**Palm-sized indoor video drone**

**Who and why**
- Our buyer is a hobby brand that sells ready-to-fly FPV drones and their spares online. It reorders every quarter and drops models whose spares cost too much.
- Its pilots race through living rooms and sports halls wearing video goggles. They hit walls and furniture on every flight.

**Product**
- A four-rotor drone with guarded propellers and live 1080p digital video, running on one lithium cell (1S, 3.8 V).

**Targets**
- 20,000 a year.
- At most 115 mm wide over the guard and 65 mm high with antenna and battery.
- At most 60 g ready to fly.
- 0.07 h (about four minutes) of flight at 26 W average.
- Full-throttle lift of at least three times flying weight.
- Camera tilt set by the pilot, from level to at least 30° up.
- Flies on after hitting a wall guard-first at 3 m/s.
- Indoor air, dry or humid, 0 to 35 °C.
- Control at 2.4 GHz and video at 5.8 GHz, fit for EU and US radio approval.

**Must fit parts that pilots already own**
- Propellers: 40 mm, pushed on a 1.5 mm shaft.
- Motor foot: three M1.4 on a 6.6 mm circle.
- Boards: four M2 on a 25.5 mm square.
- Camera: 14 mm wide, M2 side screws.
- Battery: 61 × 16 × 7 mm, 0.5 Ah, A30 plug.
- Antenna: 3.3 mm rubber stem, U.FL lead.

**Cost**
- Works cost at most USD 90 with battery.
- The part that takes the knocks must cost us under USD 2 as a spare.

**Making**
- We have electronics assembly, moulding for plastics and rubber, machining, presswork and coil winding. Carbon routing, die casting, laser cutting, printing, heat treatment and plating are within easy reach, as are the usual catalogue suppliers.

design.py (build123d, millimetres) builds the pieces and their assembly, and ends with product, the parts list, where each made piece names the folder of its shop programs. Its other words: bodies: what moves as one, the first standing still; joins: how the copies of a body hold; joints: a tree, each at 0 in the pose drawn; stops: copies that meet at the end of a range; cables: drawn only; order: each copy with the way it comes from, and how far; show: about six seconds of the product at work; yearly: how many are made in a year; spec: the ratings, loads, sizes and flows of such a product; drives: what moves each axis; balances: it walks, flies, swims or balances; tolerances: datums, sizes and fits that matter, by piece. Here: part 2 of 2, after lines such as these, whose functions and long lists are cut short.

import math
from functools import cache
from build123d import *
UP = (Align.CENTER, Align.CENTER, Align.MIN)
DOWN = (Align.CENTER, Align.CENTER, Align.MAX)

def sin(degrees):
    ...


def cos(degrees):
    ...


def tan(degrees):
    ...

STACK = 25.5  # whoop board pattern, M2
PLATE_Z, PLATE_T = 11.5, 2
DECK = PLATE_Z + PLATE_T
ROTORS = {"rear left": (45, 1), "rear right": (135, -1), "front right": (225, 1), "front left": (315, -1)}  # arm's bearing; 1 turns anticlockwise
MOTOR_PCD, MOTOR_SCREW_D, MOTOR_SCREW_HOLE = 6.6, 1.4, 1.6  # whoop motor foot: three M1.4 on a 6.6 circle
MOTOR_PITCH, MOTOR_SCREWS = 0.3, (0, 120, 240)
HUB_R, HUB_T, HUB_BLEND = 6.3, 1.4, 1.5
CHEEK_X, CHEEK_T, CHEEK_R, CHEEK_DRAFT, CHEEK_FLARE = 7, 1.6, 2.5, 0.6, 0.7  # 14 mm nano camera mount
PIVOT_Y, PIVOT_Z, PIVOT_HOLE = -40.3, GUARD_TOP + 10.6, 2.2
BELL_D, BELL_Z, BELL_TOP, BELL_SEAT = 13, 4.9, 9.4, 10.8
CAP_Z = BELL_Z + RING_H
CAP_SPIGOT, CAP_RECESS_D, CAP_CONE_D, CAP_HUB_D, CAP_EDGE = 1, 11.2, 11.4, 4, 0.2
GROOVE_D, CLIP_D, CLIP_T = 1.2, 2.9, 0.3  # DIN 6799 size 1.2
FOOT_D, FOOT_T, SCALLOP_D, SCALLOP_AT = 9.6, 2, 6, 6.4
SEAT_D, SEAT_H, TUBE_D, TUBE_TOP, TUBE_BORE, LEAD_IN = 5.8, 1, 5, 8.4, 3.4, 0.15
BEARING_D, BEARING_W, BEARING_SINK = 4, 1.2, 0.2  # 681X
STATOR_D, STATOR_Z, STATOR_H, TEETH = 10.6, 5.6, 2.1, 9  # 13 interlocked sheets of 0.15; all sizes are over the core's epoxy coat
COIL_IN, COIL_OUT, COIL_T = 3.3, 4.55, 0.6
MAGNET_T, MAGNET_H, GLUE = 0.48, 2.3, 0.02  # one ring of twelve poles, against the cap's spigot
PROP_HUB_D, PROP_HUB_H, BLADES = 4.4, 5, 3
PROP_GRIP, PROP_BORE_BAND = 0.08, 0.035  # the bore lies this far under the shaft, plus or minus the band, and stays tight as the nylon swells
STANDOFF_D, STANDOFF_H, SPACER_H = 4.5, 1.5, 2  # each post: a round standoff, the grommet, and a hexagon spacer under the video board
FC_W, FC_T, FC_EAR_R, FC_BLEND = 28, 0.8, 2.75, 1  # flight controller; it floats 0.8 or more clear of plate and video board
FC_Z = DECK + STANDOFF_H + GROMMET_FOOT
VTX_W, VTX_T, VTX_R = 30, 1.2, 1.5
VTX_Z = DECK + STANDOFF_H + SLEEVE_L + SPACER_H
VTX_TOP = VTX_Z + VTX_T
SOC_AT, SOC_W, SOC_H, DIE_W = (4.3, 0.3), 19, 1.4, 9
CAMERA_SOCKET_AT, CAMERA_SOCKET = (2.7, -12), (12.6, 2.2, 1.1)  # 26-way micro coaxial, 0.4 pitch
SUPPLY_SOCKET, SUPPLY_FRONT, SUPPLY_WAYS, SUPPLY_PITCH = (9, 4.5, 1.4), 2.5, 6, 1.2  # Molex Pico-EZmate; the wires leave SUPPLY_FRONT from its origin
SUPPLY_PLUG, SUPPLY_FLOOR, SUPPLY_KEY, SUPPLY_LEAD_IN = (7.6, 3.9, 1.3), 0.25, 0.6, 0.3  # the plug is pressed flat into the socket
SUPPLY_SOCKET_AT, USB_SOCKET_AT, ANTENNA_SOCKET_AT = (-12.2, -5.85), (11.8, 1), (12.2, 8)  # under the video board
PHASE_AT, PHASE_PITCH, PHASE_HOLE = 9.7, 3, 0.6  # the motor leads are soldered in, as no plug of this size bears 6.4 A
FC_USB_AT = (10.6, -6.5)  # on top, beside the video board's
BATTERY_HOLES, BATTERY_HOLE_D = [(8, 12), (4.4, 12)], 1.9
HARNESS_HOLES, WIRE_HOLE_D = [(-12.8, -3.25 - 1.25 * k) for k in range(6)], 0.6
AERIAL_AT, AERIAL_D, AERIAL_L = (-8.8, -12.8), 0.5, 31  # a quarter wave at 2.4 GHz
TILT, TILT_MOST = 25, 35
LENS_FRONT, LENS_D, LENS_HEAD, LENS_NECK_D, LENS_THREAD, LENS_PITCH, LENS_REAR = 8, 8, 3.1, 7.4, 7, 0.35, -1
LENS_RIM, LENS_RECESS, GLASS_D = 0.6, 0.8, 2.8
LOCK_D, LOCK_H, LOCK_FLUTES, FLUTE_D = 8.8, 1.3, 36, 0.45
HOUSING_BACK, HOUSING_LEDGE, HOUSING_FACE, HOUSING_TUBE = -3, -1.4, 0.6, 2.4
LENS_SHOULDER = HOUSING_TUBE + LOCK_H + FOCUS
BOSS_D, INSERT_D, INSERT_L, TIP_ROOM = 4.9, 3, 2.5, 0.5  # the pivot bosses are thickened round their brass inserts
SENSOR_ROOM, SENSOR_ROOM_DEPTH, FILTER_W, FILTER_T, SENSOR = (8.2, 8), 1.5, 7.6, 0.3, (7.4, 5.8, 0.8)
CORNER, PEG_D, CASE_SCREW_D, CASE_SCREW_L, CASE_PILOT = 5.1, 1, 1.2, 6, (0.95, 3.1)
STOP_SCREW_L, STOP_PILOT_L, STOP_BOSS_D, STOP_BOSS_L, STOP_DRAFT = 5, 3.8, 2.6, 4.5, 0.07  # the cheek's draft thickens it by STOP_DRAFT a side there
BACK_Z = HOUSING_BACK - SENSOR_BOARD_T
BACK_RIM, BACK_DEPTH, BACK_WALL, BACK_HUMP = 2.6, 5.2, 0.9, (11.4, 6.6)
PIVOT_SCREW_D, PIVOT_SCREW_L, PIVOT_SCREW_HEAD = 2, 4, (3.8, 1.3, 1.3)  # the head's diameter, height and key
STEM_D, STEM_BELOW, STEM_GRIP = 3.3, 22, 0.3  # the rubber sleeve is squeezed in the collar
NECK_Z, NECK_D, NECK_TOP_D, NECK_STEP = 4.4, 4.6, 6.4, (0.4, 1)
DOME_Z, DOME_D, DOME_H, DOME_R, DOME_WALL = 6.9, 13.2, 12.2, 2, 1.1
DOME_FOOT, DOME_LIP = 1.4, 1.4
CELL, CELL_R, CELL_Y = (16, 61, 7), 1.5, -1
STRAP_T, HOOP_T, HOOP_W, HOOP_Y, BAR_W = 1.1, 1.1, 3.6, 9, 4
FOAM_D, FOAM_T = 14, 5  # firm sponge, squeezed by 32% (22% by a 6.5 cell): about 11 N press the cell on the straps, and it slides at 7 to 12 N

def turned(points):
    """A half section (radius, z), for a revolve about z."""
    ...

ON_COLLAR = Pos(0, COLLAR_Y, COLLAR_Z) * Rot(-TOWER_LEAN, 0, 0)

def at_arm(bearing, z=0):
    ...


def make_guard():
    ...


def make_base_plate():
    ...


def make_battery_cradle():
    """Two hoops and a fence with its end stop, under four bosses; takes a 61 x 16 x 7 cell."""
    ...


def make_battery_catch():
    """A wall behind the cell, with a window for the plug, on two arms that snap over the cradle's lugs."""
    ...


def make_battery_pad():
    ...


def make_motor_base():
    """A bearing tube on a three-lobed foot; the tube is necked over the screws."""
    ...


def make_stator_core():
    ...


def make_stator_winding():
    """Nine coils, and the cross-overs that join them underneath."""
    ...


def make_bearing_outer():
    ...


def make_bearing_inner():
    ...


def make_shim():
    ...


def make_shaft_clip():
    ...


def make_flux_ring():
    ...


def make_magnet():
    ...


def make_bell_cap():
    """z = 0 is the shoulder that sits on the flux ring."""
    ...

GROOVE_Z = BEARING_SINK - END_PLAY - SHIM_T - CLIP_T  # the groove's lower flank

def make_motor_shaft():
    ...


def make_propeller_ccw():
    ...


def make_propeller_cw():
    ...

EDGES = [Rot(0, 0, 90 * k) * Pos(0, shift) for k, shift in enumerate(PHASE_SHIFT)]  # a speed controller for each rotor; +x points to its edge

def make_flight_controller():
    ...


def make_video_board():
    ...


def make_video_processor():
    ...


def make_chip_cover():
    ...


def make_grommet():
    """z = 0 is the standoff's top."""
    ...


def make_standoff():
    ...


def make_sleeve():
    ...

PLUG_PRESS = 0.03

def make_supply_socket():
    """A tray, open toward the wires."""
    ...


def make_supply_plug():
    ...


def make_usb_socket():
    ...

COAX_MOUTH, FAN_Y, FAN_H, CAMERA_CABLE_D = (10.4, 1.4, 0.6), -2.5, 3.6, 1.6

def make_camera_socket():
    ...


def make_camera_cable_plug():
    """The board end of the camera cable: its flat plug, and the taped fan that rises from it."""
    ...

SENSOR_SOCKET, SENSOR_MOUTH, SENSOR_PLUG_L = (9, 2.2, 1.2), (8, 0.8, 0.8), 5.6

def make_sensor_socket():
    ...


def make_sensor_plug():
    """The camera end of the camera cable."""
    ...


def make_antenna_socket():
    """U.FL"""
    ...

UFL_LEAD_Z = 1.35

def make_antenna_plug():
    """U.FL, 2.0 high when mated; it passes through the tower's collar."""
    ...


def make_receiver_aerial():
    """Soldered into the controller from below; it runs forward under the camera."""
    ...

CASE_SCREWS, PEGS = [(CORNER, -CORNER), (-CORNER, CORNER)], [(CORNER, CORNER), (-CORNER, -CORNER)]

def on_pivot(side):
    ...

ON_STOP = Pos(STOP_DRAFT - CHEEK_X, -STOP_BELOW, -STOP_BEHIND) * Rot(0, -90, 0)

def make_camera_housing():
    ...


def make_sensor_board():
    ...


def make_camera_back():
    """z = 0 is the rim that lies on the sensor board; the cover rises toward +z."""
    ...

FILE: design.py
@cache
def make_lens():
    """2.1 mm lens, M7 x 0.35; the barrel without its front glass."""
    r, step = LENS_D / 2, LENS_FRONT - LENS_HEAD
    with BuildPart() as lens:
        revolve(turned([
            (0, LENS_REAR), (LENS_THREAD / 2, LENS_REAR), (LENS_THREAD / 2, LENS_SHOULDER), (LENS_NECK_D / 2, LENS_SHOULDER),
            (LENS_NECK_D / 2, step), (r - 0.1, step), (r, step + 0.1), (r, LENS_FRONT - 0.2), (r - 0.2, LENS_FRONT), (r - LENS_RIM, LENS_FRONT), (r - LENS_RIM - 0.1, LENS_FRONT - LENS_RECESS),
            (GLASS_D / 2, LENS_FRONT - 0.5), (GLASS_D / 2, LENS_FRONT - 1), (0, LENS_FRONT - 1)]), Axis.Z)
    return lens.part


@cache
def make_lens_glass():
    with BuildPart() as glass:
        with BuildSketch(Plane.XZ):
            with BuildLine():
                Polyline((0, LENS_FRONT - 0.15), (0, LENS_FRONT - 1), (GLASS_D / 2, LENS_FRONT - 1), (GLASS_D / 2, LENS_FRONT - 0.5))
                TangentArc((0, LENS_FRONT - 0.15), (GLASS_D / 2, LENS_FRONT - 0.5), tangent=(1, 0))
            make_face()
        revolve(axis=Axis.Z)
    return glass.part


@cache
def make_lock_ring():
    with BuildPart() as lock:
        with BuildSketch():
            Circle(LOCK_D / 2)
            Circle(LENS_THREAD / 2, mode=Mode.SUBTRACT)
            with PolarLocations(LOCK_D / 2, LOCK_FLUTES):
                Circle(FLUTE_D / 2, mode=Mode.SUBTRACT)
        extrude(amount=LOCK_H)
    return lock.part


def block(*size):
    with BuildPart() as part:
        Box(*size, align=UP)
    return part.part


@cache
def make_filter():
    return block(FILTER_W, FILTER_W, FILTER_T)


@cache
def make_image_sensor():
    return block(*SENSOR)


# ================================================================ antenna
DOME_BORE = DOME_D - 2 * DOME_WALL


@cache
def make_antenna_cap():
    """z = 0 is the rim."""
    height = DOME_H - DOME_FOOT
    with BuildPart() as cap:
        with BuildSketch(Plane.XZ) as wall:
            lean = height * tan(1)
            Polygon((DOME_BORE / 2, 0), (DOME_D / 2, 0), (DOME_D / 2 - lean, height), (0, height), (0, height - DOME_WALL), (DOME_BORE / 2 - lean, height - DOME_WALL), align=None)
            corners = wall.vertices().filter_by(lambda v: v.X > 1 and v.Y > 1).sort_by(Axis.X)
            fillet(corners[1], DOME_R)
            fillet(wall.vertices().filter_by(lambda v: v.X > 1 and abs(v.Y - height + DOME_WALL) < 0.01), DOME_R - DOME_WALL)
        revolve(axis=Axis.Z)
    return cap.part


@cache
def make_antenna_base():
    """z = 0 is the shoulder under the cap."""
    floor, neck, lip, bore = -DOME_FOOT, NECK_Z - DOME_Z - DOME_FOOT, DOME_BORE / 2 - 0.03, STEM_D / 2
    with BuildPart() as base:
        revolve(turned([
            (bore, neck), (NECK_D / 2, neck), (NECK_D / 2, neck + NECK_STEP[1]), (NECK_D / 2 + NECK_STEP[0], neck + NECK_STEP[1]), (NECK_TOP_D / 2, floor),
            (DOME_D / 2, floor), (DOME_D / 2, 0), (lip, 0), (lip, DOME_LIP - 0.3), (lip - 0.2, DOME_LIP),
            (lip - DOME_WALL, DOME_LIP), (lip - DOME_WALL - 0.1, floor + 1), (bore, floor + 1)]), Axis.Z)
        fillet(base.edges().filter_by(lambda e: e.geom_type == GeomType.CIRCLE and e.radius > DOME_D / 2 - 0.01).sort_by(Axis.Z)[0], DOME_FOOT - 0.1)
    return base.part


@cache
def make_antenna_stem():
    """The sleeved end of the coaxial lead."""
    with BuildPart() as stem:
        revolve(turned([(0, -STEM_BELOW), (STEM_D / 2 - 0.6, -STEM_BELOW), (STEM_D / 2, -STEM_BELOW + 0.8), (STEM_D / 2, DOME_Z + 2), (0, DOME_Z + 2)]), Axis.Z)
    return stem.part


# ================================================================ battery
A30_MOUTH, A30_BODY = (5.4, 3.5, 2.4), (6.8, 4, 3.6)  # A30 battery plug
FUSE = (3.1, 10.1, 3.1)


@cache
def make_battery():
    width, length, height = CELL
    with BuildPart() as cell:
        with BuildSketch(Plane.XZ):
            RectangleRounded(width, height, CELL_R)
        extrude(amount=length / 2, both=True)
        chamfer(cell.faces().filter_by(Axis.Y).edges(), 1.2)
        with Locations((0, length / 2 - A30_MOUTH[1] / 2, 0)):
            Box(*A30_MOUTH, mode=Mode.SUBTRACT)
    return cell.part


@cache
def make_battery_plug():
    with BuildPart() as body:
        with Locations((0, -A30_MOUTH[1] / 2, 0)):
            Box(A30_MOUTH[0] + PLUG_PRESS, *A30_MOUTH[1:])
        with Locations((0, A30_BODY[1] / 2, 0)):
            Box(*A30_BODY)
        chamfer(body.edges().filter_by(Axis.Y).group_by(Axis.Z)[-1], 0.9)
    return body.part


@cache
def make_fuse():
    """Soldered to the plug's positive pole; its shrink sleeve isn't drawn."""
    with BuildPart() as fuse:
        Box(*FUSE, align=(Align.CENTER, Align.MIN, Align.CENTER))
    return fuse.part


# ================================================================ screws and nuts
@cache
def pan_screw(d, length, head_d, head_h):
    """Pan head with a cross recess."""
    with BuildPart() as screw:
        revolve(turned([(0, -length), (d * 0.38, -length), (d / 2, -length + d * 0.12), (d / 2, 0), (head_d / 2, 0), (head_d / 2, head_h * 0.45), (head_d * 0.43, head_h * 0.8), (head_d * 0.3, head_h), (0, head_h)]), Axis.Z)
        with BuildSketch(Plane.XY.offset(head_h)):
            for turn in (0, 90):
                Rectangle(head_d * 0.5, d * 0.22, rotation=turn)
        extrude(amount=-head_h * 0.6, mode=Mode.SUBTRACT)
    return screw.part


@cache
def make_pivot_insert():
    with BuildPart() as insert:
        Cylinder(INSERT_D / 2, INSERT_L, align=DOWN)
        Hole(PIVOT_SCREW_D / 2)
    return insert.part


NUT_AF, NUT_H, SPACER_AF = 4, 1.6, 3.5


@cache
def hexagon(flats, height):
    """Tapped M2, with its corners broken."""
    with BuildPart() as nut:
        with BuildSketch():
            RegularPolygon(flats / 2, 6, major_radius=False)
        extrude(amount=height)
        revolve(turned([(1, 0), (flats / 2, 0), (flats / 2 + 0.4, 0.25), (flats / 2 + 0.4, height - 0.25), (flats / 2, height), (1, height)]), Axis.Z, mode=Mode.INTERSECT)
    return nut.part


@cache
def make_pivot_screw():
    """Button head with a hexagon socket."""
    r, (head_d, head_h, key) = PIVOT_SCREW_D / 2, PIVOT_SCREW_HEAD
    with BuildPart() as screw:
        with BuildSketch(Plane.XZ):
            with BuildLine():
                Polyline((key * 0.7, head_h), (0, head_h), (0, -PIVOT_SCREW_L), (r - 0.24, -PIVOT_SCREW_L), (r, 0.24 - PIVOT_SCREW_L), (r, 0), (head_d / 2, 0), (head_d / 2, 0.3))
                RadiusArc((head_d / 2, 0.3), (key * 0.7, head_h), -head_d / 2)
            make_face()
        revolve(axis=Axis.Z)
        with BuildSketch(Plane.XY.offset(head_h)):
            RegularPolygon(key / 2, 6, major_radius=False)
        extrude(amount=-head_h * 0.7, mode=Mode.SUBTRACT)
    return screw.part


MOTOR_SCREW_L, STACK_SCREW_L = 5, 14
STACK_SCREW_Z = VTX_TOP + NUT_H - STACK_SCREW_L  # the head's seat, sunk in the cradle
make_nut = lambda: hexagon(NUT_AF, NUT_H)
make_spacer = lambda: hexagon(SPACER_AF, SPACER_H)
make_motor_screw = lambda: pan_screw(MOTOR_SCREW_D, MOTOR_SCREW_L, 2.5, 0.8)
make_stack_screw = lambda: pan_screw(2, STACK_SCREW_L, 4, 0.6)  # a low head, 0.9 inside its boss, where the cell can't touch it
make_case_screw = lambda: pan_screw(CASE_SCREW_D, CASE_SCREW_L, 2.3, 0.7)
make_stop_screw = lambda: pan_screw(CASE_SCREW_D, STOP_SCREW_L, 2.3, 0.7)

# ================================================================ places
DIAMOND, FLIP = Rot(0, 0, 45), Rot(0, 180, 0)
MOTORS = [at_arm(bearing, DECK) for bearing, _ in ROTORS.values()]
POSTS = [Rot(0, 0, turn) * Pos(STACK * cos(45), 0, 0) for turn in (90, 270, 0, 180)]  # rear, front, left, right
ON_FC, ON_VTX = DIAMOND * Pos(0, 0, FC_Z), DIAMOND * Pos(0, 0, VTX_Z)
ON_SOC = ON_VTX * Pos(*SOC_AT, VTX_T)
ON_CAMERA_SOCKET = ON_VTX * Pos(*CAMERA_SOCKET_AT, VTX_T)
ON_SUPPLY_SOCKET = ON_VTX * Pos(*SUPPLY_SOCKET_AT) * Rot(0, 0, -90) * FLIP
ON_ANTENNA_SOCKET = ON_VTX * Pos(*ANTENNA_SOCKET_AT) * Rot(0, 0, 90) * FLIP
CAMERA = Pos(0, PIVOT_Y, PIVOT_Z) * Rot(90 - TILT, 0, 0)
BEHIND_CAMERA = CAMERA * Pos(0, 0, BACK_Z) * Rot(180, 0, 0)
ON_CELL = Pos(0, CELL_Y, STRAP_T + CELL[2] / 2)
ON_BATTERY_PLUG = ON_CELL * Pos(0, CELL[1] / 2, 0)
BEARING_Z = (BEARING_SINK, TUBE_TOP - BEARING_W)
PROP_TURN = (20, 25, 215, 50)


def spot(place, x=0.0, y=0.0, z=0.0):
    return [round(v, 3) for v in (place * Pos(x, y, z)).position]


def way(place, x=0.0, y=0.0, z=0.0):
    return [round(v, 5) for v in ((place * Pos(x, y, z)).position - place.position).normalized()]


if __name__ == "__main__":
    assembly = Compound(children=[
        Pos(0, 0, 0) * make_guard(),  # Guard-1
        DIAMOND * Pos(0, 0, PLATE_Z) * make_base_plate(),  # Base plate-1
        Pos(0, 0, 0) * make_battery_cradle(),  # Battery cradle-1
        Pos(0, 0, 0) * make_battery_catch(),  # Battery catch-1
        *[m * make_motor_base() for m in MOTORS],  # Motor base
        *[m * Pos(0, 0, STATOR_Z) * make_stator_core() for m in MOTORS],  # Stator core
        *[m * Pos(0, 0, STATOR_Z) * make_stator_winding() for m in MOTORS],  # Stator winding
        *[m * Pos(0, 0, z) * make_bearing_outer() for m in MOTORS for z in BEARING_Z],  # Bearing outer ring
        *[m * Pos(0, 0, z) * make_bearing_inner() for m in MOTORS for z in BEARING_Z],  # Bearing inner ring
        *[m * make_motor_shaft() for m in MOTORS],  # Motor shaft
        *[m * Pos(0, 0, GROOVE_Z + CLIP_T) * make_shim() for m in MOTORS],  # Shim
        *[m * Pos(0, 0, GROOVE_Z) * make_shaft_clip() for m in MOTORS],  # Shaft clip
        *[m * Pos(0, 0, BELL_Z) * make_flux_ring() for m in MOTORS],  # Rotor flux ring
        *[m * Pos(0, 0, CAP_Z - CAP_SPIGOT - MAGNET_H) * make_magnet() for m in MOTORS],  # Rotor magnet
        *[m * Pos(0, 0, CAP_Z) * make_bell_cap() for m in MOTORS],  # Bell cap
        *[MOTORS[k] * Pos(0, 0, BELL_SEAT) * Rot(0, 0, PROP_TURN[k]) * make_propeller_ccw() for k in (0, 2)],  # Propeller CCW
        *[MOTORS[k] * Pos(0, 0, BELL_SEAT) * Rot(0, 0, PROP_TURN[k]) * make_propeller_cw() for k in (1, 3)],  # Propeller CW
        *[m * Rot(0, 0, turn) * Pos(MOTOR_PCD / 2, 0, -PLATE_T - HUB_T) * FLIP * make_motor_screw() for m in MOTORS for turn in MOTOR_SCREWS],  # Motor screw
        *[p * Pos(0, 0, STACK_SCREW_Z) * FLIP * make_stack_screw() for p in POSTS],  # Stack screw
        *[p * Pos(0, 0, DECK) * make_standoff() for p in POSTS],  # Standoff
        *[p * Pos(0, 0, DECK + STANDOFF_H) * make_grommet() for p in POSTS],  # Grommet
        *[p * Pos(0, 0, DECK + STANDOFF_H) * make_sleeve() for p in POSTS],  # Sleeve
        *[p * Pos(0, 0, VTX_Z - SPACER_H) * Rot(0, 0, 15) * make_spacer() for p in POSTS],  # Spacer
        *[p * Pos(0, 0, VTX_TOP) * Rot(0, 0, 15) * make_nut() for p in POSTS],  # Nut
        ON_FC * make_flight_controller(),  # Flight controller-1
        ON_FC * Pos(*FC_USB_AT, FC_T) * Rot(0, 0, 90) * make_usb_socket(),  # USB socket-1
        ON_FC * Pos(*AERIAL_AT) * Rot(0, 0, 45) * make_receiver_aerial(),  # Receiver aerial-1
        ON_VTX * make_video_board(),  # Video board-1
        ON_SOC * make_video_processor(),  # Video processor-1
        ON_SOC * Pos(0, 0, SOC_H) * make_chip_cover(),  # Chip cover-1
        ON_CAMERA_SOCKET * make_camera_socket(),  # Camera socket-1
        ON_CAMERA_SOCKET * make_camera_cable_plug(),  # Camera cable plug-1
        ON_SUPPLY_SOCKET * make_supply_socket(),  # Supply socket-1
        ON_SUPPLY_SOCKET * make_supply_plug(),  # Supply plug-1
        ON_VTX * Pos(*USB_SOCKET_AT) * Rot(0, 0, 90) * FLIP * make_usb_socket(),  # USB socket-2
        ON_ANTENNA_SOCKET * make_antenna_socket(),  # Antenna socket-1
        ON_ANTENNA_SOCKET * make_antenna_plug(),  # Antenna plug-1
        ON_COLLAR * make_antenna_stem(),  # Antenna stem-1
        ON_COLLAR * Pos(0, 0, DOME_Z + DOME_FOOT) * make_antenna_base(),  # Antenna base-1
        ON_COLLAR * Pos(0, 0, DOME_Z + DOME_FOOT) * make_antenna_cap(),  # Antenna cap-1
        CAMERA * make_camera_housing(),  # Camera housing-1
        CAMERA * make_lens(),  # Lens-1
        CAMERA * make_lens_glass(),  # Lens glass-1
        CAMERA * Pos(0, 0, HOUSING_TUBE) * make_lock_ring(),  # Lock ring-1
        CAMERA * Pos(0, 0, HOUSING_BACK + SENSOR_ROOM_DEPTH - FILTER_T) * make_filter(),  # Infrared filter-1
        CAMERA * Pos(0, 0, BACK_Z) * make_sensor_board(),  # Sensor board-1
        CAMERA * Pos(0, 0, HOUSING_BACK) * make_image_sensor(),  # Image sensor-1
        BEHIND_CAMERA * make_sensor_socket(),  # Sensor socket-1
        BEHIND_CAMERA * make_sensor_plug(),  # Sensor plug-1
        BEHIND_CAMERA * make_camera_back(),  # Camera back-1
        *[BEHIND_CAMERA * Pos(x, -y, BACK_RIM) * make_case_screw() for x, y in CASE_SCREWS],  # Case screw
        *[CAMERA * on_pivot(side) * make_pivot_insert() for side in (1, -1)],  # Pivot insert
        *[CAMERA * Pos(side * (CHEEK_X + CHEEK_T), 0, 0) * Rot(0, side * 90, 0) * make_pivot_screw() for side in (1, -1)],  # Pivot screw
        CAMERA * ON_STOP * Pos(0, 0, CHEEK_T + 2 * STOP_DRAFT) * make_stop_screw(),  # Stop screw-1
        Pos(0, 0, PLATE_Z - FOAM_T) * make_battery_pad(),  # Battery pad-1
        ON_CELL * make_battery(),  # Battery-1
        ON_BATTERY_PLUG * make_battery_plug(),  # Battery plug-1
        ON_BATTERY_PLUG * Pos(1.5, A30_BODY[1], 0) * make_fuse(),  # Fuse-1
    ])


# ================================================================ product
def made(name, material, finish, **more):
    return {name: {"folder": name.lower().replace(" ", "_"), "material": material, "finish": finish, **more}}


def bought(name, sold_as, material, finish, grams, **more):
    return {name: {"bought": sold_as, "material": material, "finish": finish, "grams": grams, **more}}


def thread(male, d, pitch, start, end):
    return {"male": male, "d": d, "pitch": pitch, "from": list(start), "to": list(end)}


def copies(name, k, count):
    """The k-th set of count copies of a piece."""
    return [f"{name}-{k * count + n + 1}" for n in range(count)]


def put(names, start=(0, 0, 1), travel=20):
    return {"put": [names] if isinstance(names, str) else list(names), "from": list(start), "travel": travel}


PROPELLERS = ["Propeller CCW-1", "Propeller CW-1", "Propeller CCW-2", "Propeller CW-2"]
BELOW, SIGHT, BEHIND, STEM_WAY = (0, 0, -1), way(CAMERA, z=1), way(CAMERA, z=-1), way(ON_COLLAR, z=1)
ANTENNA = "FPV antenna 5.8 GHz, left-hand circular, dome 13, sleeved stem, 1.13 coaxial lead with U.FL"
BEARING = "miniature ball bearing 681X, 1.5 x 4 x 1.2"
bodies, joins, joints, drives, motor_steps, mounting_steps, motor_leads = {"airframe": []}, [], [], [], [], [], []
for k, (name, (bearing, sense)) in enumerate(ROTORS.items()):
    base, core, winding, flux, magnet, cap, shaft, shim, clip = (
        f"{piece}-{k + 1}" for piece in ("Motor base", "Stator core", "Stator winding", "Rotor flux ring", "Rotor magnet", "Bell cap", "Motor shaft", "Shim", "Shaft clip"))
    outer, inner = (copies(piece, k, 2) for piece in ("Bearing outer ring", "Bearing inner ring"))
    bodies[f"{name} rotor"] = [shaft, flux, magnet, cap, shim, clip, PROPELLERS[k], *inner]
    joins += [[cap, shaft, "press"], [cap, flux, "press"], [PROPELLERS[k], shaft, "press"], [clip, shaft, "snap"]]
    joins += [[winding, core, "glue"], [core, base, "glue"], [magnet, flux, "glue"]]  # the winding is varnished; each bell is balanced with a dab of epoxy that isn't drawn
    joins += [[race, base, "press"] for race in outer]
    joins += [[race, shaft, "press"] for race in inner]  # a finger's push fit, so that the bell comes off; flange, balls and shim locate the rings
    joints.append({"name": f"{name} rotor", "type": "hinge", "on": "airframe", "moves": f"{name} rotor", "at": spot(MOTORS[k], z=STATOR_Z), "axis": [0, 0, sense]})
    drives.append({"joint": f"{name} rotor", "by": [winding, flux], "rated": 0.0015, "peak": 0.003, "speed": 45000 * 6, "brake": False})
    motor_steps += [
        {"group": f"{name} bell", "steps": [{"put": [cap]}, put(shaft, BELOW, 8), put(flux, BELOW, 12), put(magnet, BELOW, 12)]},
        {"group": f"{name} stator", "steps": [{"put": [core]}, {"put": [winding], "in_place": "wound"}]},
        {"group": f"{name} motor", "steps": [
            {"put": [base]}, put([outer[0], inner[0]], BELOW, 4), put([outer[1], inner[1]], travel=4), put(f"@{name} stator", travel=6),
            put(f"@{name} bell", travel=12), put(shim, BELOW, 3), put(clip, way(MOTORS[k], x=-1), 6)]}]
    mounting_steps += [put(f"@{name} motor"), put(copies("Motor screw", k, 3), BELOW, 8)]
    inward = way(MOTORS[k], x=-1)
    for n in (-1, 0, 1):
        motor_leads.append({"d": 0.6, "finish": "light grey plastic", "through": [
            ["airframe", spot(MOTORS[k], -COIL_OUT + 0.7, 0.7 * n, STATOR_Z - COIL_T - 0.3), list(BELOW)],
            ["airframe", spot(MOTORS[k], -8, 0.7 * n, 0.4), inward], ["airframe", spot(MOTORS[k], -17, 0.7 * n, 0.4), inward],
            ["airframe", spot(ON_FC * EDGES[k], PHASE_AT + 1.9, n * PHASE_PITCH, -1.9), inward], ["airframe", spot(ON_FC * EDGES[k], PHASE_AT, n * PHASE_PITCH), [0, 0, 1]]]})

bodies["camera"] = ["Camera housing-1", "Lens-1", "Lens glass-1", "Lock ring-1", "Infrared filter-1", "Sensor board-1", "Image sensor-1", "Sensor socket-1", "Sensor plug-1",
                    "Camera back-1", "Case screw-1", "Case screw-2", "Pivot insert-1", "Pivot insert-2", "Pivot screw-1", "Pivot screw-2", "Stop screw-1"]
joints.append({"name": "camera tilt", "type": "hinge", "on": "airframe", "moves": "camera", "at": spot(CAMERA), "axis": [-1, 0, 0], "range": [-TILT, TILT_MOST - TILT],
               "holds_by": ["Pivot screw-1", "Guard-1"]})
joins += [
    ["USB socket-1", "Flight controller-1", "solder"], ["Receiver aerial-1", "Flight controller-1", "solder"],
    *[[part, "Video board-1", "solder"] for part in ("Video processor-1", "Camera socket-1", "Supply socket-1", "USB socket-2", "Antenna socket-1")],
    ["Chip cover-1", "Video processor-1", "glue"], ["Camera cable plug-1", "Camera socket-1", "press"], ["Supply plug-1", "Supply socket-1", "press"], ["Antenna plug-1", "Antenna socket-1", "press"],
    ["Antenna stem-1", "Guard-1", "press"],
    ["Camera housing-1", "Pivot insert-1", "overmould"], ["Camera housing-1", "Pivot insert-2", "overmould"],
    ["Lens glass-1", "Lens-1", "glue"], ["Infrared filter-1", "Camera housing-1", "glue"], ["Image sensor-1", "Sensor board-1", "solder"], ["Sensor socket-1", "Sensor board-1", "solder"], ["Sensor plug-1", "Sensor socket-1", "press"],
    ["Battery pad-1", "Base plate-1", "glue"],  # self-adhesive
    ["Battery plug-1", "Battery-1", "press"], ["Fuse-1", "Battery plug-1", "solder"], ["Battery catch-1", "Battery cradle-1", "snap"]]  # all plugs hold by their contacts and come off by hand

# Supply rails
#   VBAT  3.0 to 4.35 V from the cell through the A30 plug (15 A lasting, 30 A in bursts) and two 18 AWG leads: 7 A in flight, 28 A at full throttle.
#         It feeds the twelve half bridges, the four speed controllers, which so drive every gate from rail to rail, and the video board (1.9 A).
#   +5V   0.3 A from the controller's step-up converter; it feeds its two 3.3 V regulators, so that they hold while the cell sags.
#   +3V3  0.2 A for processor, receiver and log memory; +3V3A, 10 mA, for the inertial sensor alone.
#   USB   5 V into +5V through a diode, for setting up without the cell; 1 k in each line to the speed controllers and the video board keeps the processor from feeding them.
#   Video board: 0.9 V 3.1 A core and 1.8 V from step-down converters; 3.3 V 0.75 A from a buck-boost converter, of which the camera takes 0.2 A through its cable.
# Each motor: three 28 AWG leads, 6.4 A at most, soldered to three half bridges of its own speed controller, which reads the back-EMF in place of an encoder and brakes electrically.
# Video board: TX, RX and two 28 AWG wires each for VBAT and ground, on contacts of 2 A each: 4 A against its 2.4 A from a sagging cell. No motor current passes this plug.
# Camera: 26-way micro coaxial bundle. Antennas: U.FL lead for video, wire aerial for the radio.
# Stop: the radio's arming switch, or a lost link, stops all four bridges; pulling the battery plug isolates the aircraft.
# A 30 A fuse at the plug's positive pole guards the lead, as the pack has no protection circuit; the controller measures the cell's voltage and current and warns the pilot.
# Heat: both boards are cooled by the propellers' air alone; on the ground the video board must stay in standby, or have a fan. The controller enforces standby whenever the rotors stop.
#   Full throttle is for bursts of about 5 s, in which the bridges' 8 W warm the controller by some 20 K; the controller then cuts back to 15 A.
camera_cable = {"d": CAMERA_CABLE_D, "finish": "black rubber", "through": [
    ["camera", spot(BEHIND_CAMERA, z=SENSOR_PLUG_L), BEHIND], ["airframe", spot(ON_VTX, -8, -16.5, 8.5), way(ON_VTX, 1, 0.2, -0.08)],
    ["airframe", spot(ON_CAMERA_SOCKET, 0.6, FAN_Y, FAN_H), way(ON_VTX, 0.45, 0, -1)]]}
antenna_lead = {"d": 1.2, "finish": "black rubber", "through": [
    ["airframe", spot(ON_ANTENNA_SOCKET, 0, -2.8, UFL_LEAD_Z), way(ON_VTX, x=1)], ["airframe", [4, 23, DECK + 3.9], [-0.35, 0.9, -0.25]], ["airframe", [0.6, 34, DECK + 1.7], [-0.1, 0.98, 0.1]],
    ["airframe", spot(ON_COLLAR, z=-STEM_BELOW), STEM_WAY]]}
battery_leads = [{"d": 1.8, "finish": finish, "through": [  # each lies under the board, with its bare end bent up into the hole
    ["airframe", spot(ON_FC, *hole, -0.95), [-0.2, 1, 0]], ["airframe", [side - 4.8, 20, DECK + 1.2], [0, 1, -0.1]], ["airframe", [side - 3.6, 35, DECK + 0.4], [0.2, 1, 0]],
    ["airframe", [side * 1.3 - 1.4, 39.7 + fuse, 9.3], [0.25, 0, -1]], ["airframe", spot(ON_BATTERY_PLUG, side * 1.5, A30_BODY[1] + fuse), [0, -1, 0]]]}
    for hole, side, fuse, finish in zip(BATTERY_HOLES, (1, -1), (FUSE[1], 0), ("white plastic", "#9db8e0 plastic"))]
harness = [{"d": 0.6, "finish": finish, "through": [
    ["airframe", spot(ON_FC, *hole), list(BELOW)], ["airframe", spot(ON_FC, -14.8, hole[1], -1.9), way(ON_FC, x=-1)],
    ["airframe", spot(ON_FC, -18.6, hole[1], 1), [0, 0, 1]], ["airframe", spot(ON_SUPPLY_SOCKET, ((SUPPLY_WAYS - 1) / 2 - k) * SUPPLY_PITCH, -SUPPLY_FRONT, SUPPLY_FLOOR + SUPPLY_PLUG[2] / 2), way(ON_FC, x=1)]]}
    for k, (hole, finish) in enumerate(zip(HARNESS_HOLES, ("red plastic", "black plastic", "white plastic", "grey plastic", "black plastic", "red plastic")))]

order = [
    *motor_steps,
    {"group": "controller", "steps": [
        {"put": ["Flight controller-1"]}, put("USB socket-1", travel=5), put("Receiver aerial-1", BELOW, 5), put(copies("Grommet", 0, 4), travel=6)]},
    {"group": "video transmitter", "steps": [
        {"put": ["Video board-1"]}, put(["Video processor-1", "Camera socket-1"], travel=5), put("Chip cover-1", travel=5), put(["Supply socket-1", "USB socket-2", "Antenna socket-1"], BELOW, 5)]},
    {"group": "sensor module", "steps": [{"put": ["Sensor board-1"]}, put("Image sensor-1", SIGHT, 4), put("Sensor socket-1", BEHIND, 4)]},
    {"group": "lens", "steps": [{"put": ["Lens-1", "Lens glass-1"]}, put("Lock ring-1", BEHIND, 6)]},
    {"group": "camera", "steps": [
        {"put": ["Camera housing-1"]}, put("Pivot insert-1", (1, 0, 0), 4), put("Pivot insert-2", (-1, 0, 0), 4),  # the housing leaves its mould with the inserts in it
        put("Infrared filter-1", BEHIND, 5), put("@sensor module", BEHIND, 5), put("Camera back-1", BEHIND, 6), put(["Case screw-1", "Case screw-2"], BEHIND, 9),
        put("@lens", SIGHT, 6), put("Sensor plug-1", BEHIND, 6)]},
    {"put": ["Guard-1"]}, put("Base plate-1", travel=32),
    *mounting_steps, put("Battery pad-1", BELOW, 5), put("Battery cradle-1", BELOW, 12),
    put(copies("Stack screw", 0, 4), BELOW, 22), put(copies("Standoff", 0, 4), travel=12), put(copies("Sleeve", 0, 4), travel=12),
    put("@controller", travel=15), put(copies("Spacer", 0, 4), travel=8),
    put(["Antenna stem-1", "Antenna base-1", "Antenna cap-1"], STEM_WAY, 26),
    {"group": "wired transmitter", "steps": [{"put": ["@video transmitter"]}, put("Antenna plug-1", BELOW, 4), put("Supply plug-1", BELOW, 4)]},
    put("@wired transmitter", travel=12), put(copies("Nut", 0, 4), travel=6),
    put("@camera", (0, 1, 0), 22), put("Pivot screw-1", (1, 0, 0), 7), put("Pivot screw-2", (-1, 0, 0), 7), put("Stop screw-1", (-1, 0, 0), 7),
    put("Camera cable plug-1", way(ON_VTX, y=-1), 5),
    put(PROPELLERS, travel=8),  # a pin through the guard's hub backs each shaft, so that the push doesn't pass the bearings
    put("Battery-1", (0, 1, 0), 56), put("Battery catch-1", (0, 1, 0), 20),     {"group": "fused plug", "steps": [{"put": ["Battery plug-1"]}, put("Fuse-1", (0, 1, 0), 12)]}, put("@fused plug", (0, 1, 0), 8)]

spin = lambda *turns: {f"{name} rotor": 360 * n for name, n in zip(ROTORS, turns)}

product = {
    "name": "1S FPV whoop quadcopter drone with digital video",
    "yearly": 20000,
    "pieces": {
        **made("Guard", "PP", "#e9edf4 plastic"),
        **made("Base plate", "PA6-GF30", "#c3c8d2 plastic"),
        **made("Battery cradle", "PP", "#e9edf4 plastic"),
        **made("Battery catch", "PP", "#e9edf4 plastic", flexible=True),  # its arms spread by 1 mm over the lugs
        **made("Battery pad", "foam", "#e4e7ec rubber"),  # firm closed-cell EPDM sponge, ASTM D1056 2A3 (63 to 91 kPa at 25%)
        **made("Motor base", "aluminium 6061-T6", "aluminium", threads=[thread(False, MOTOR_SCREW_D, MOTOR_PITCH, *[(MOTOR_PCD / 2 * cos(a), MOTOR_PCD / 2 * sin(a), z) for z in (0, FOOT_T)]) for a in MOTOR_SCREWS]),
        **made("Motor shaft", "stainless steel 420", "stainless steel"),
        **made("Rotor flux ring", "mild steel S235", "chrome"),
        **made("Bell cap", "aluminium 6061-T6", "aluminium"),
        **made("Propeller CCW", "PA6", "clear"),
        **made("Propeller CW", "PA6", "clear"),
        **made("Grommet", "silicone", "#dfe3ea rubber"),
        **made("Flight controller", "FR4", "white plastic"),
        **made("Video board", "FR4", "black plastic"),
        **made("Sensor board", "FR4", "black plastic"),
        **made("Chip cover", "copper", "tin"),
        **made("Camera housing", "PBT-GF30", "#222222 plastic", threads=[thread(False, LENS_THREAD, LENS_PITCH, (0, 0, HOUSING_TUBE), (0, 0, HOUSING_BACK + SENSOR_ROOM_DEPTH))]),
        **made("Camera back", "PBT-GF30", "#222222 plastic"),

        **made("Lock ring", "PBT-GF30", "#222222 plastic", threads=[thread(False, LENS_THREAD, LENS_PITCH, (0, 0, 0), (0, 0, LOCK_H))]),
        **bought("Stator core", "stator core 1102, nine teeth, 13 interlocked sheets of 0.15, epoxy coated", "electrical steel", "#5f8f7a paint", 0.57),
        **bought("Stator winding", "enamelled copper winding wire 0.25, nine coils of 8 turns in delta, for a brushless motor 1102, 18000 KV", "copper", "copper", 0.45),
        **bought("Rotor magnet", "neodymium ring magnet N42SH, 12 poles, 11.86 x 10.9 x 2.3", "neodymium", "nickel", 0.3),
        **bought("Bearing outer ring", BEARING, "bearing steel", "steel", 0.05),
        **bought("Bearing inner ring", BEARING, "bearing steel", "steel", 0.02),
        **bought("Shim", "brass shim washer 1.55 x 2.2 x 0.2", "brass", "brass", 0.004),
        **bought("Shaft clip", "E-clip DIN 6799 size 1.2", "spring steel", "blackened steel", 0.01, flexible=True),
        **bought("Motor screw", "pan head screw M1.4 x 5, cross recess, thread lock", "steel", "zinc steel", 0.08, threads=[thread(True, MOTOR_SCREW_D, MOTOR_PITCH, (0, 0, 0), (0, 0, -MOTOR_SCREW_L))]),
        **bought("Stack screw", "low head screw M2 x 14, cross recess, thread lock", "steel", "zinc steel", 0.32, threads=[thread(True, 2, 0.4, (0, 0, 0), (0, 0, -STACK_SCREW_L))]),
        "Nut": {"bought": "ISO4032 M2"},
        **bought("Standoff", "round standoff M2 x 1.5, threaded, outside 4.5", "aluminium", "aluminium", 0.055, threads=[thread(False, 2, 0.4, (0, 0, 0), (0, 0, STANDOFF_H))]),
        **bought("Sleeve", "spacer sleeve for M2, 2.5 x 2.1 x 4.2", "stainless steel", "stainless steel", 0.048),
        **bought("Spacer", "hexagon spacer M2 x 2, threaded, 3.5 across flats", "aluminium", "aluminium", 0.045, threads=[thread(False, 2, 0.4, (0, 0, 0), (0, 0, SPACER_H))]),
        **bought("Pivot screw", "button head socket screw M2 x 4, thread lock", "steel", "zinc steel", 0.15, threads=[thread(True, PIVOT_SCREW_D, 0.4, (0, 0, 0), (0, 0, -PIVOT_SCREW_L))]),
        "Pivot insert": {"bought": "INSERT M2x2.5"},
        **bought("Case screw", "thread-forming pan head screw for plastics 1.2 x 6", "steel", "blackened steel", 0.06, threads=[thread(True, CASE_SCREW_D, -0.4, (0, 0, 0), (0, 0, -CASE_SCREW_L))]),
        **bought("Stop screw", "thread-forming pan head screw for plastics 1.2 x 5", "steel", "zinc steel", 0.05, threads=[thread(True, CASE_SCREW_D, -0.4, (0, 0, 0), (0, 0, -STOP_SCREW_L))]),
        **bought("USB socket", "JST SH socket, 4 ways, 1.0 pitch, for the USB lead", "nylon", "white plastic", 0.08),
        **bought("Supply socket", "Molex Pico-EZmate socket 78171-0006, 6 ways, 1.2 pitch, 2 A a contact, two contacts in parallel for each pole", "nylon", "white plastic", 0.1),
        **bought("Supply plug", "Molex Pico-EZmate plug 78172-0006, 6 ways, 1.2 pitch, 2 A a contact, two contacts in parallel for each pole", "nylon", "white plastic", 0.06),
        **bought("Receiver aerial", "insulated copper wire 0.5, 31 long", "copper", "white plastic", 0.03, flexible=True),
        **bought("Video processor", "video encoder and radio baseband chip, FCBGA 19 x 19, 2.8 W", "epoxy and silicon", "black plastic", 1.1),
        **bought("Camera socket", "micro coaxial socket, 26 ways, 0.4 pitch, right angle", "plated steel and plastic", "nickel", 0.08),
        **bought("Camera cable plug", "micro coaxial plug, 26 ways, on a 45 mm camera cable", "plastic and copper", "black rubber", 0.15),
        **bought("Sensor socket", "micro coaxial socket, 26 ways, upright", "plated steel and plastic", "nickel", 0.05),
        **bought("Sensor plug", "micro coaxial plug, 26 ways, upright", "plastic and copper", "black rubber", 0.15),
        **bought("Antenna socket", "U.FL socket", "brass", "gold", 0.02),
        **bought("Antenna plug", "U.FL plug", "brass", "gold", 0.05),
        **bought("Antenna stem", ANTENNA, "rubber", "black rubber", 0.45),
        **bought("Antenna base", ANTENNA, "ABS", "#2c2c2c plastic", 0.25),
        **bought("Antenna cap", ANTENNA, "ABS", "#2c2c2c plastic", 0.75),
        **bought("Lens", "camera lens 2.1 mm f/2.0, M7 x 0.35", "glass and plastic", "#262626 plastic", 1.2, threads=[thread(True, LENS_THREAD, LENS_PITCH, (0, 0, LENS_REAR), (0, 0, LENS_SHOULDER))]),
        **bought("Lens glass", "camera lens 2.1 mm f/2.0, M7 x 0.35", "glass", "#a9cf8f plastic", 0.01),
        **bought("Infrared filter", "infrared cut filter glass 7.6 x 7.6 x 0.3", "glass", "clear", 0.04),
        **bought("Image sensor", "CMOS image sensor, 1/2.7 inch, 1080p", "glass and silicon", "dark grey plastic", 0.08),
        **bought("Battery", "removable lithium polymer flight pack 1S 3.8 V 0.5 Ah, 61 x 16 x 7, A30 socket, for an external charger", "foil pouch, lithium polymer", "#e4e7ec plastic", 12.5),
        **bought("Battery plug", "A30 plug, two poles, 15 A lasting, 30 A in bursts", "nylon", "white plastic", 0.4),
        **bought("Fuse", "surface-mount ceramic fuse 30 A, 10.1 x 3.1 x 3.1", "ceramic and copper", "white plastic", 0.3),
    },
    "tolerances": {name: {"features": [{"at": [0, 0, PROP_HUB_H / 2], "size": [-PROP_BORE_BAND, PROP_BORE_BAND]}]} for name in ("Propeller CCW", "Propeller CW")},
    "bodies": bodies,
    "joins": joins,
    "joints": joints,
    "stops": [{"joint": "camera tilt", "at": at, "between": ["Stop screw-1", "Guard-1"]} for at in (-TILT, TILT_MOST - TILT)],
    "drives": drives,  # at 45,000 rpm each propeller takes 2.7 mN m and about 6 A, and the four lift about 210 g; they hover at 22,000 rpm
    "balances": True,
    "cables": [camera_cable, antenna_lead, *battery_leads, *harness, *motor_leads],
    "order": order,
    "show": [
        {"move": {"camera tilt": -TILT}, "seconds": 0.7}, {"move": {"camera tilt": TILT_MOST - TILT}, "seconds": 0.9}, {"move": {"camera tilt": 0}, "seconds": 0.4},
        {"move": spin(1, 1, 1, 1), "seconds": 1, "steady": True},  # armed
        {"move": spin(4, 4, 4, 4), "seconds": 1, "steady": True},  # hover
        {"move": spin(8, 8, 6, 6), "seconds": 1, "steady": True},  # forward: the rear pair runs faster
        {"move": spin(12, 10, 10, 8), "seconds": 1, "steady": True}],  # yaw: one diagonal runs faster
    "spec": {"grams": 52,
             "volts": 3.8, "watts": 26, "run_hours": 0.07, "size": [100.6, None, None]},
}
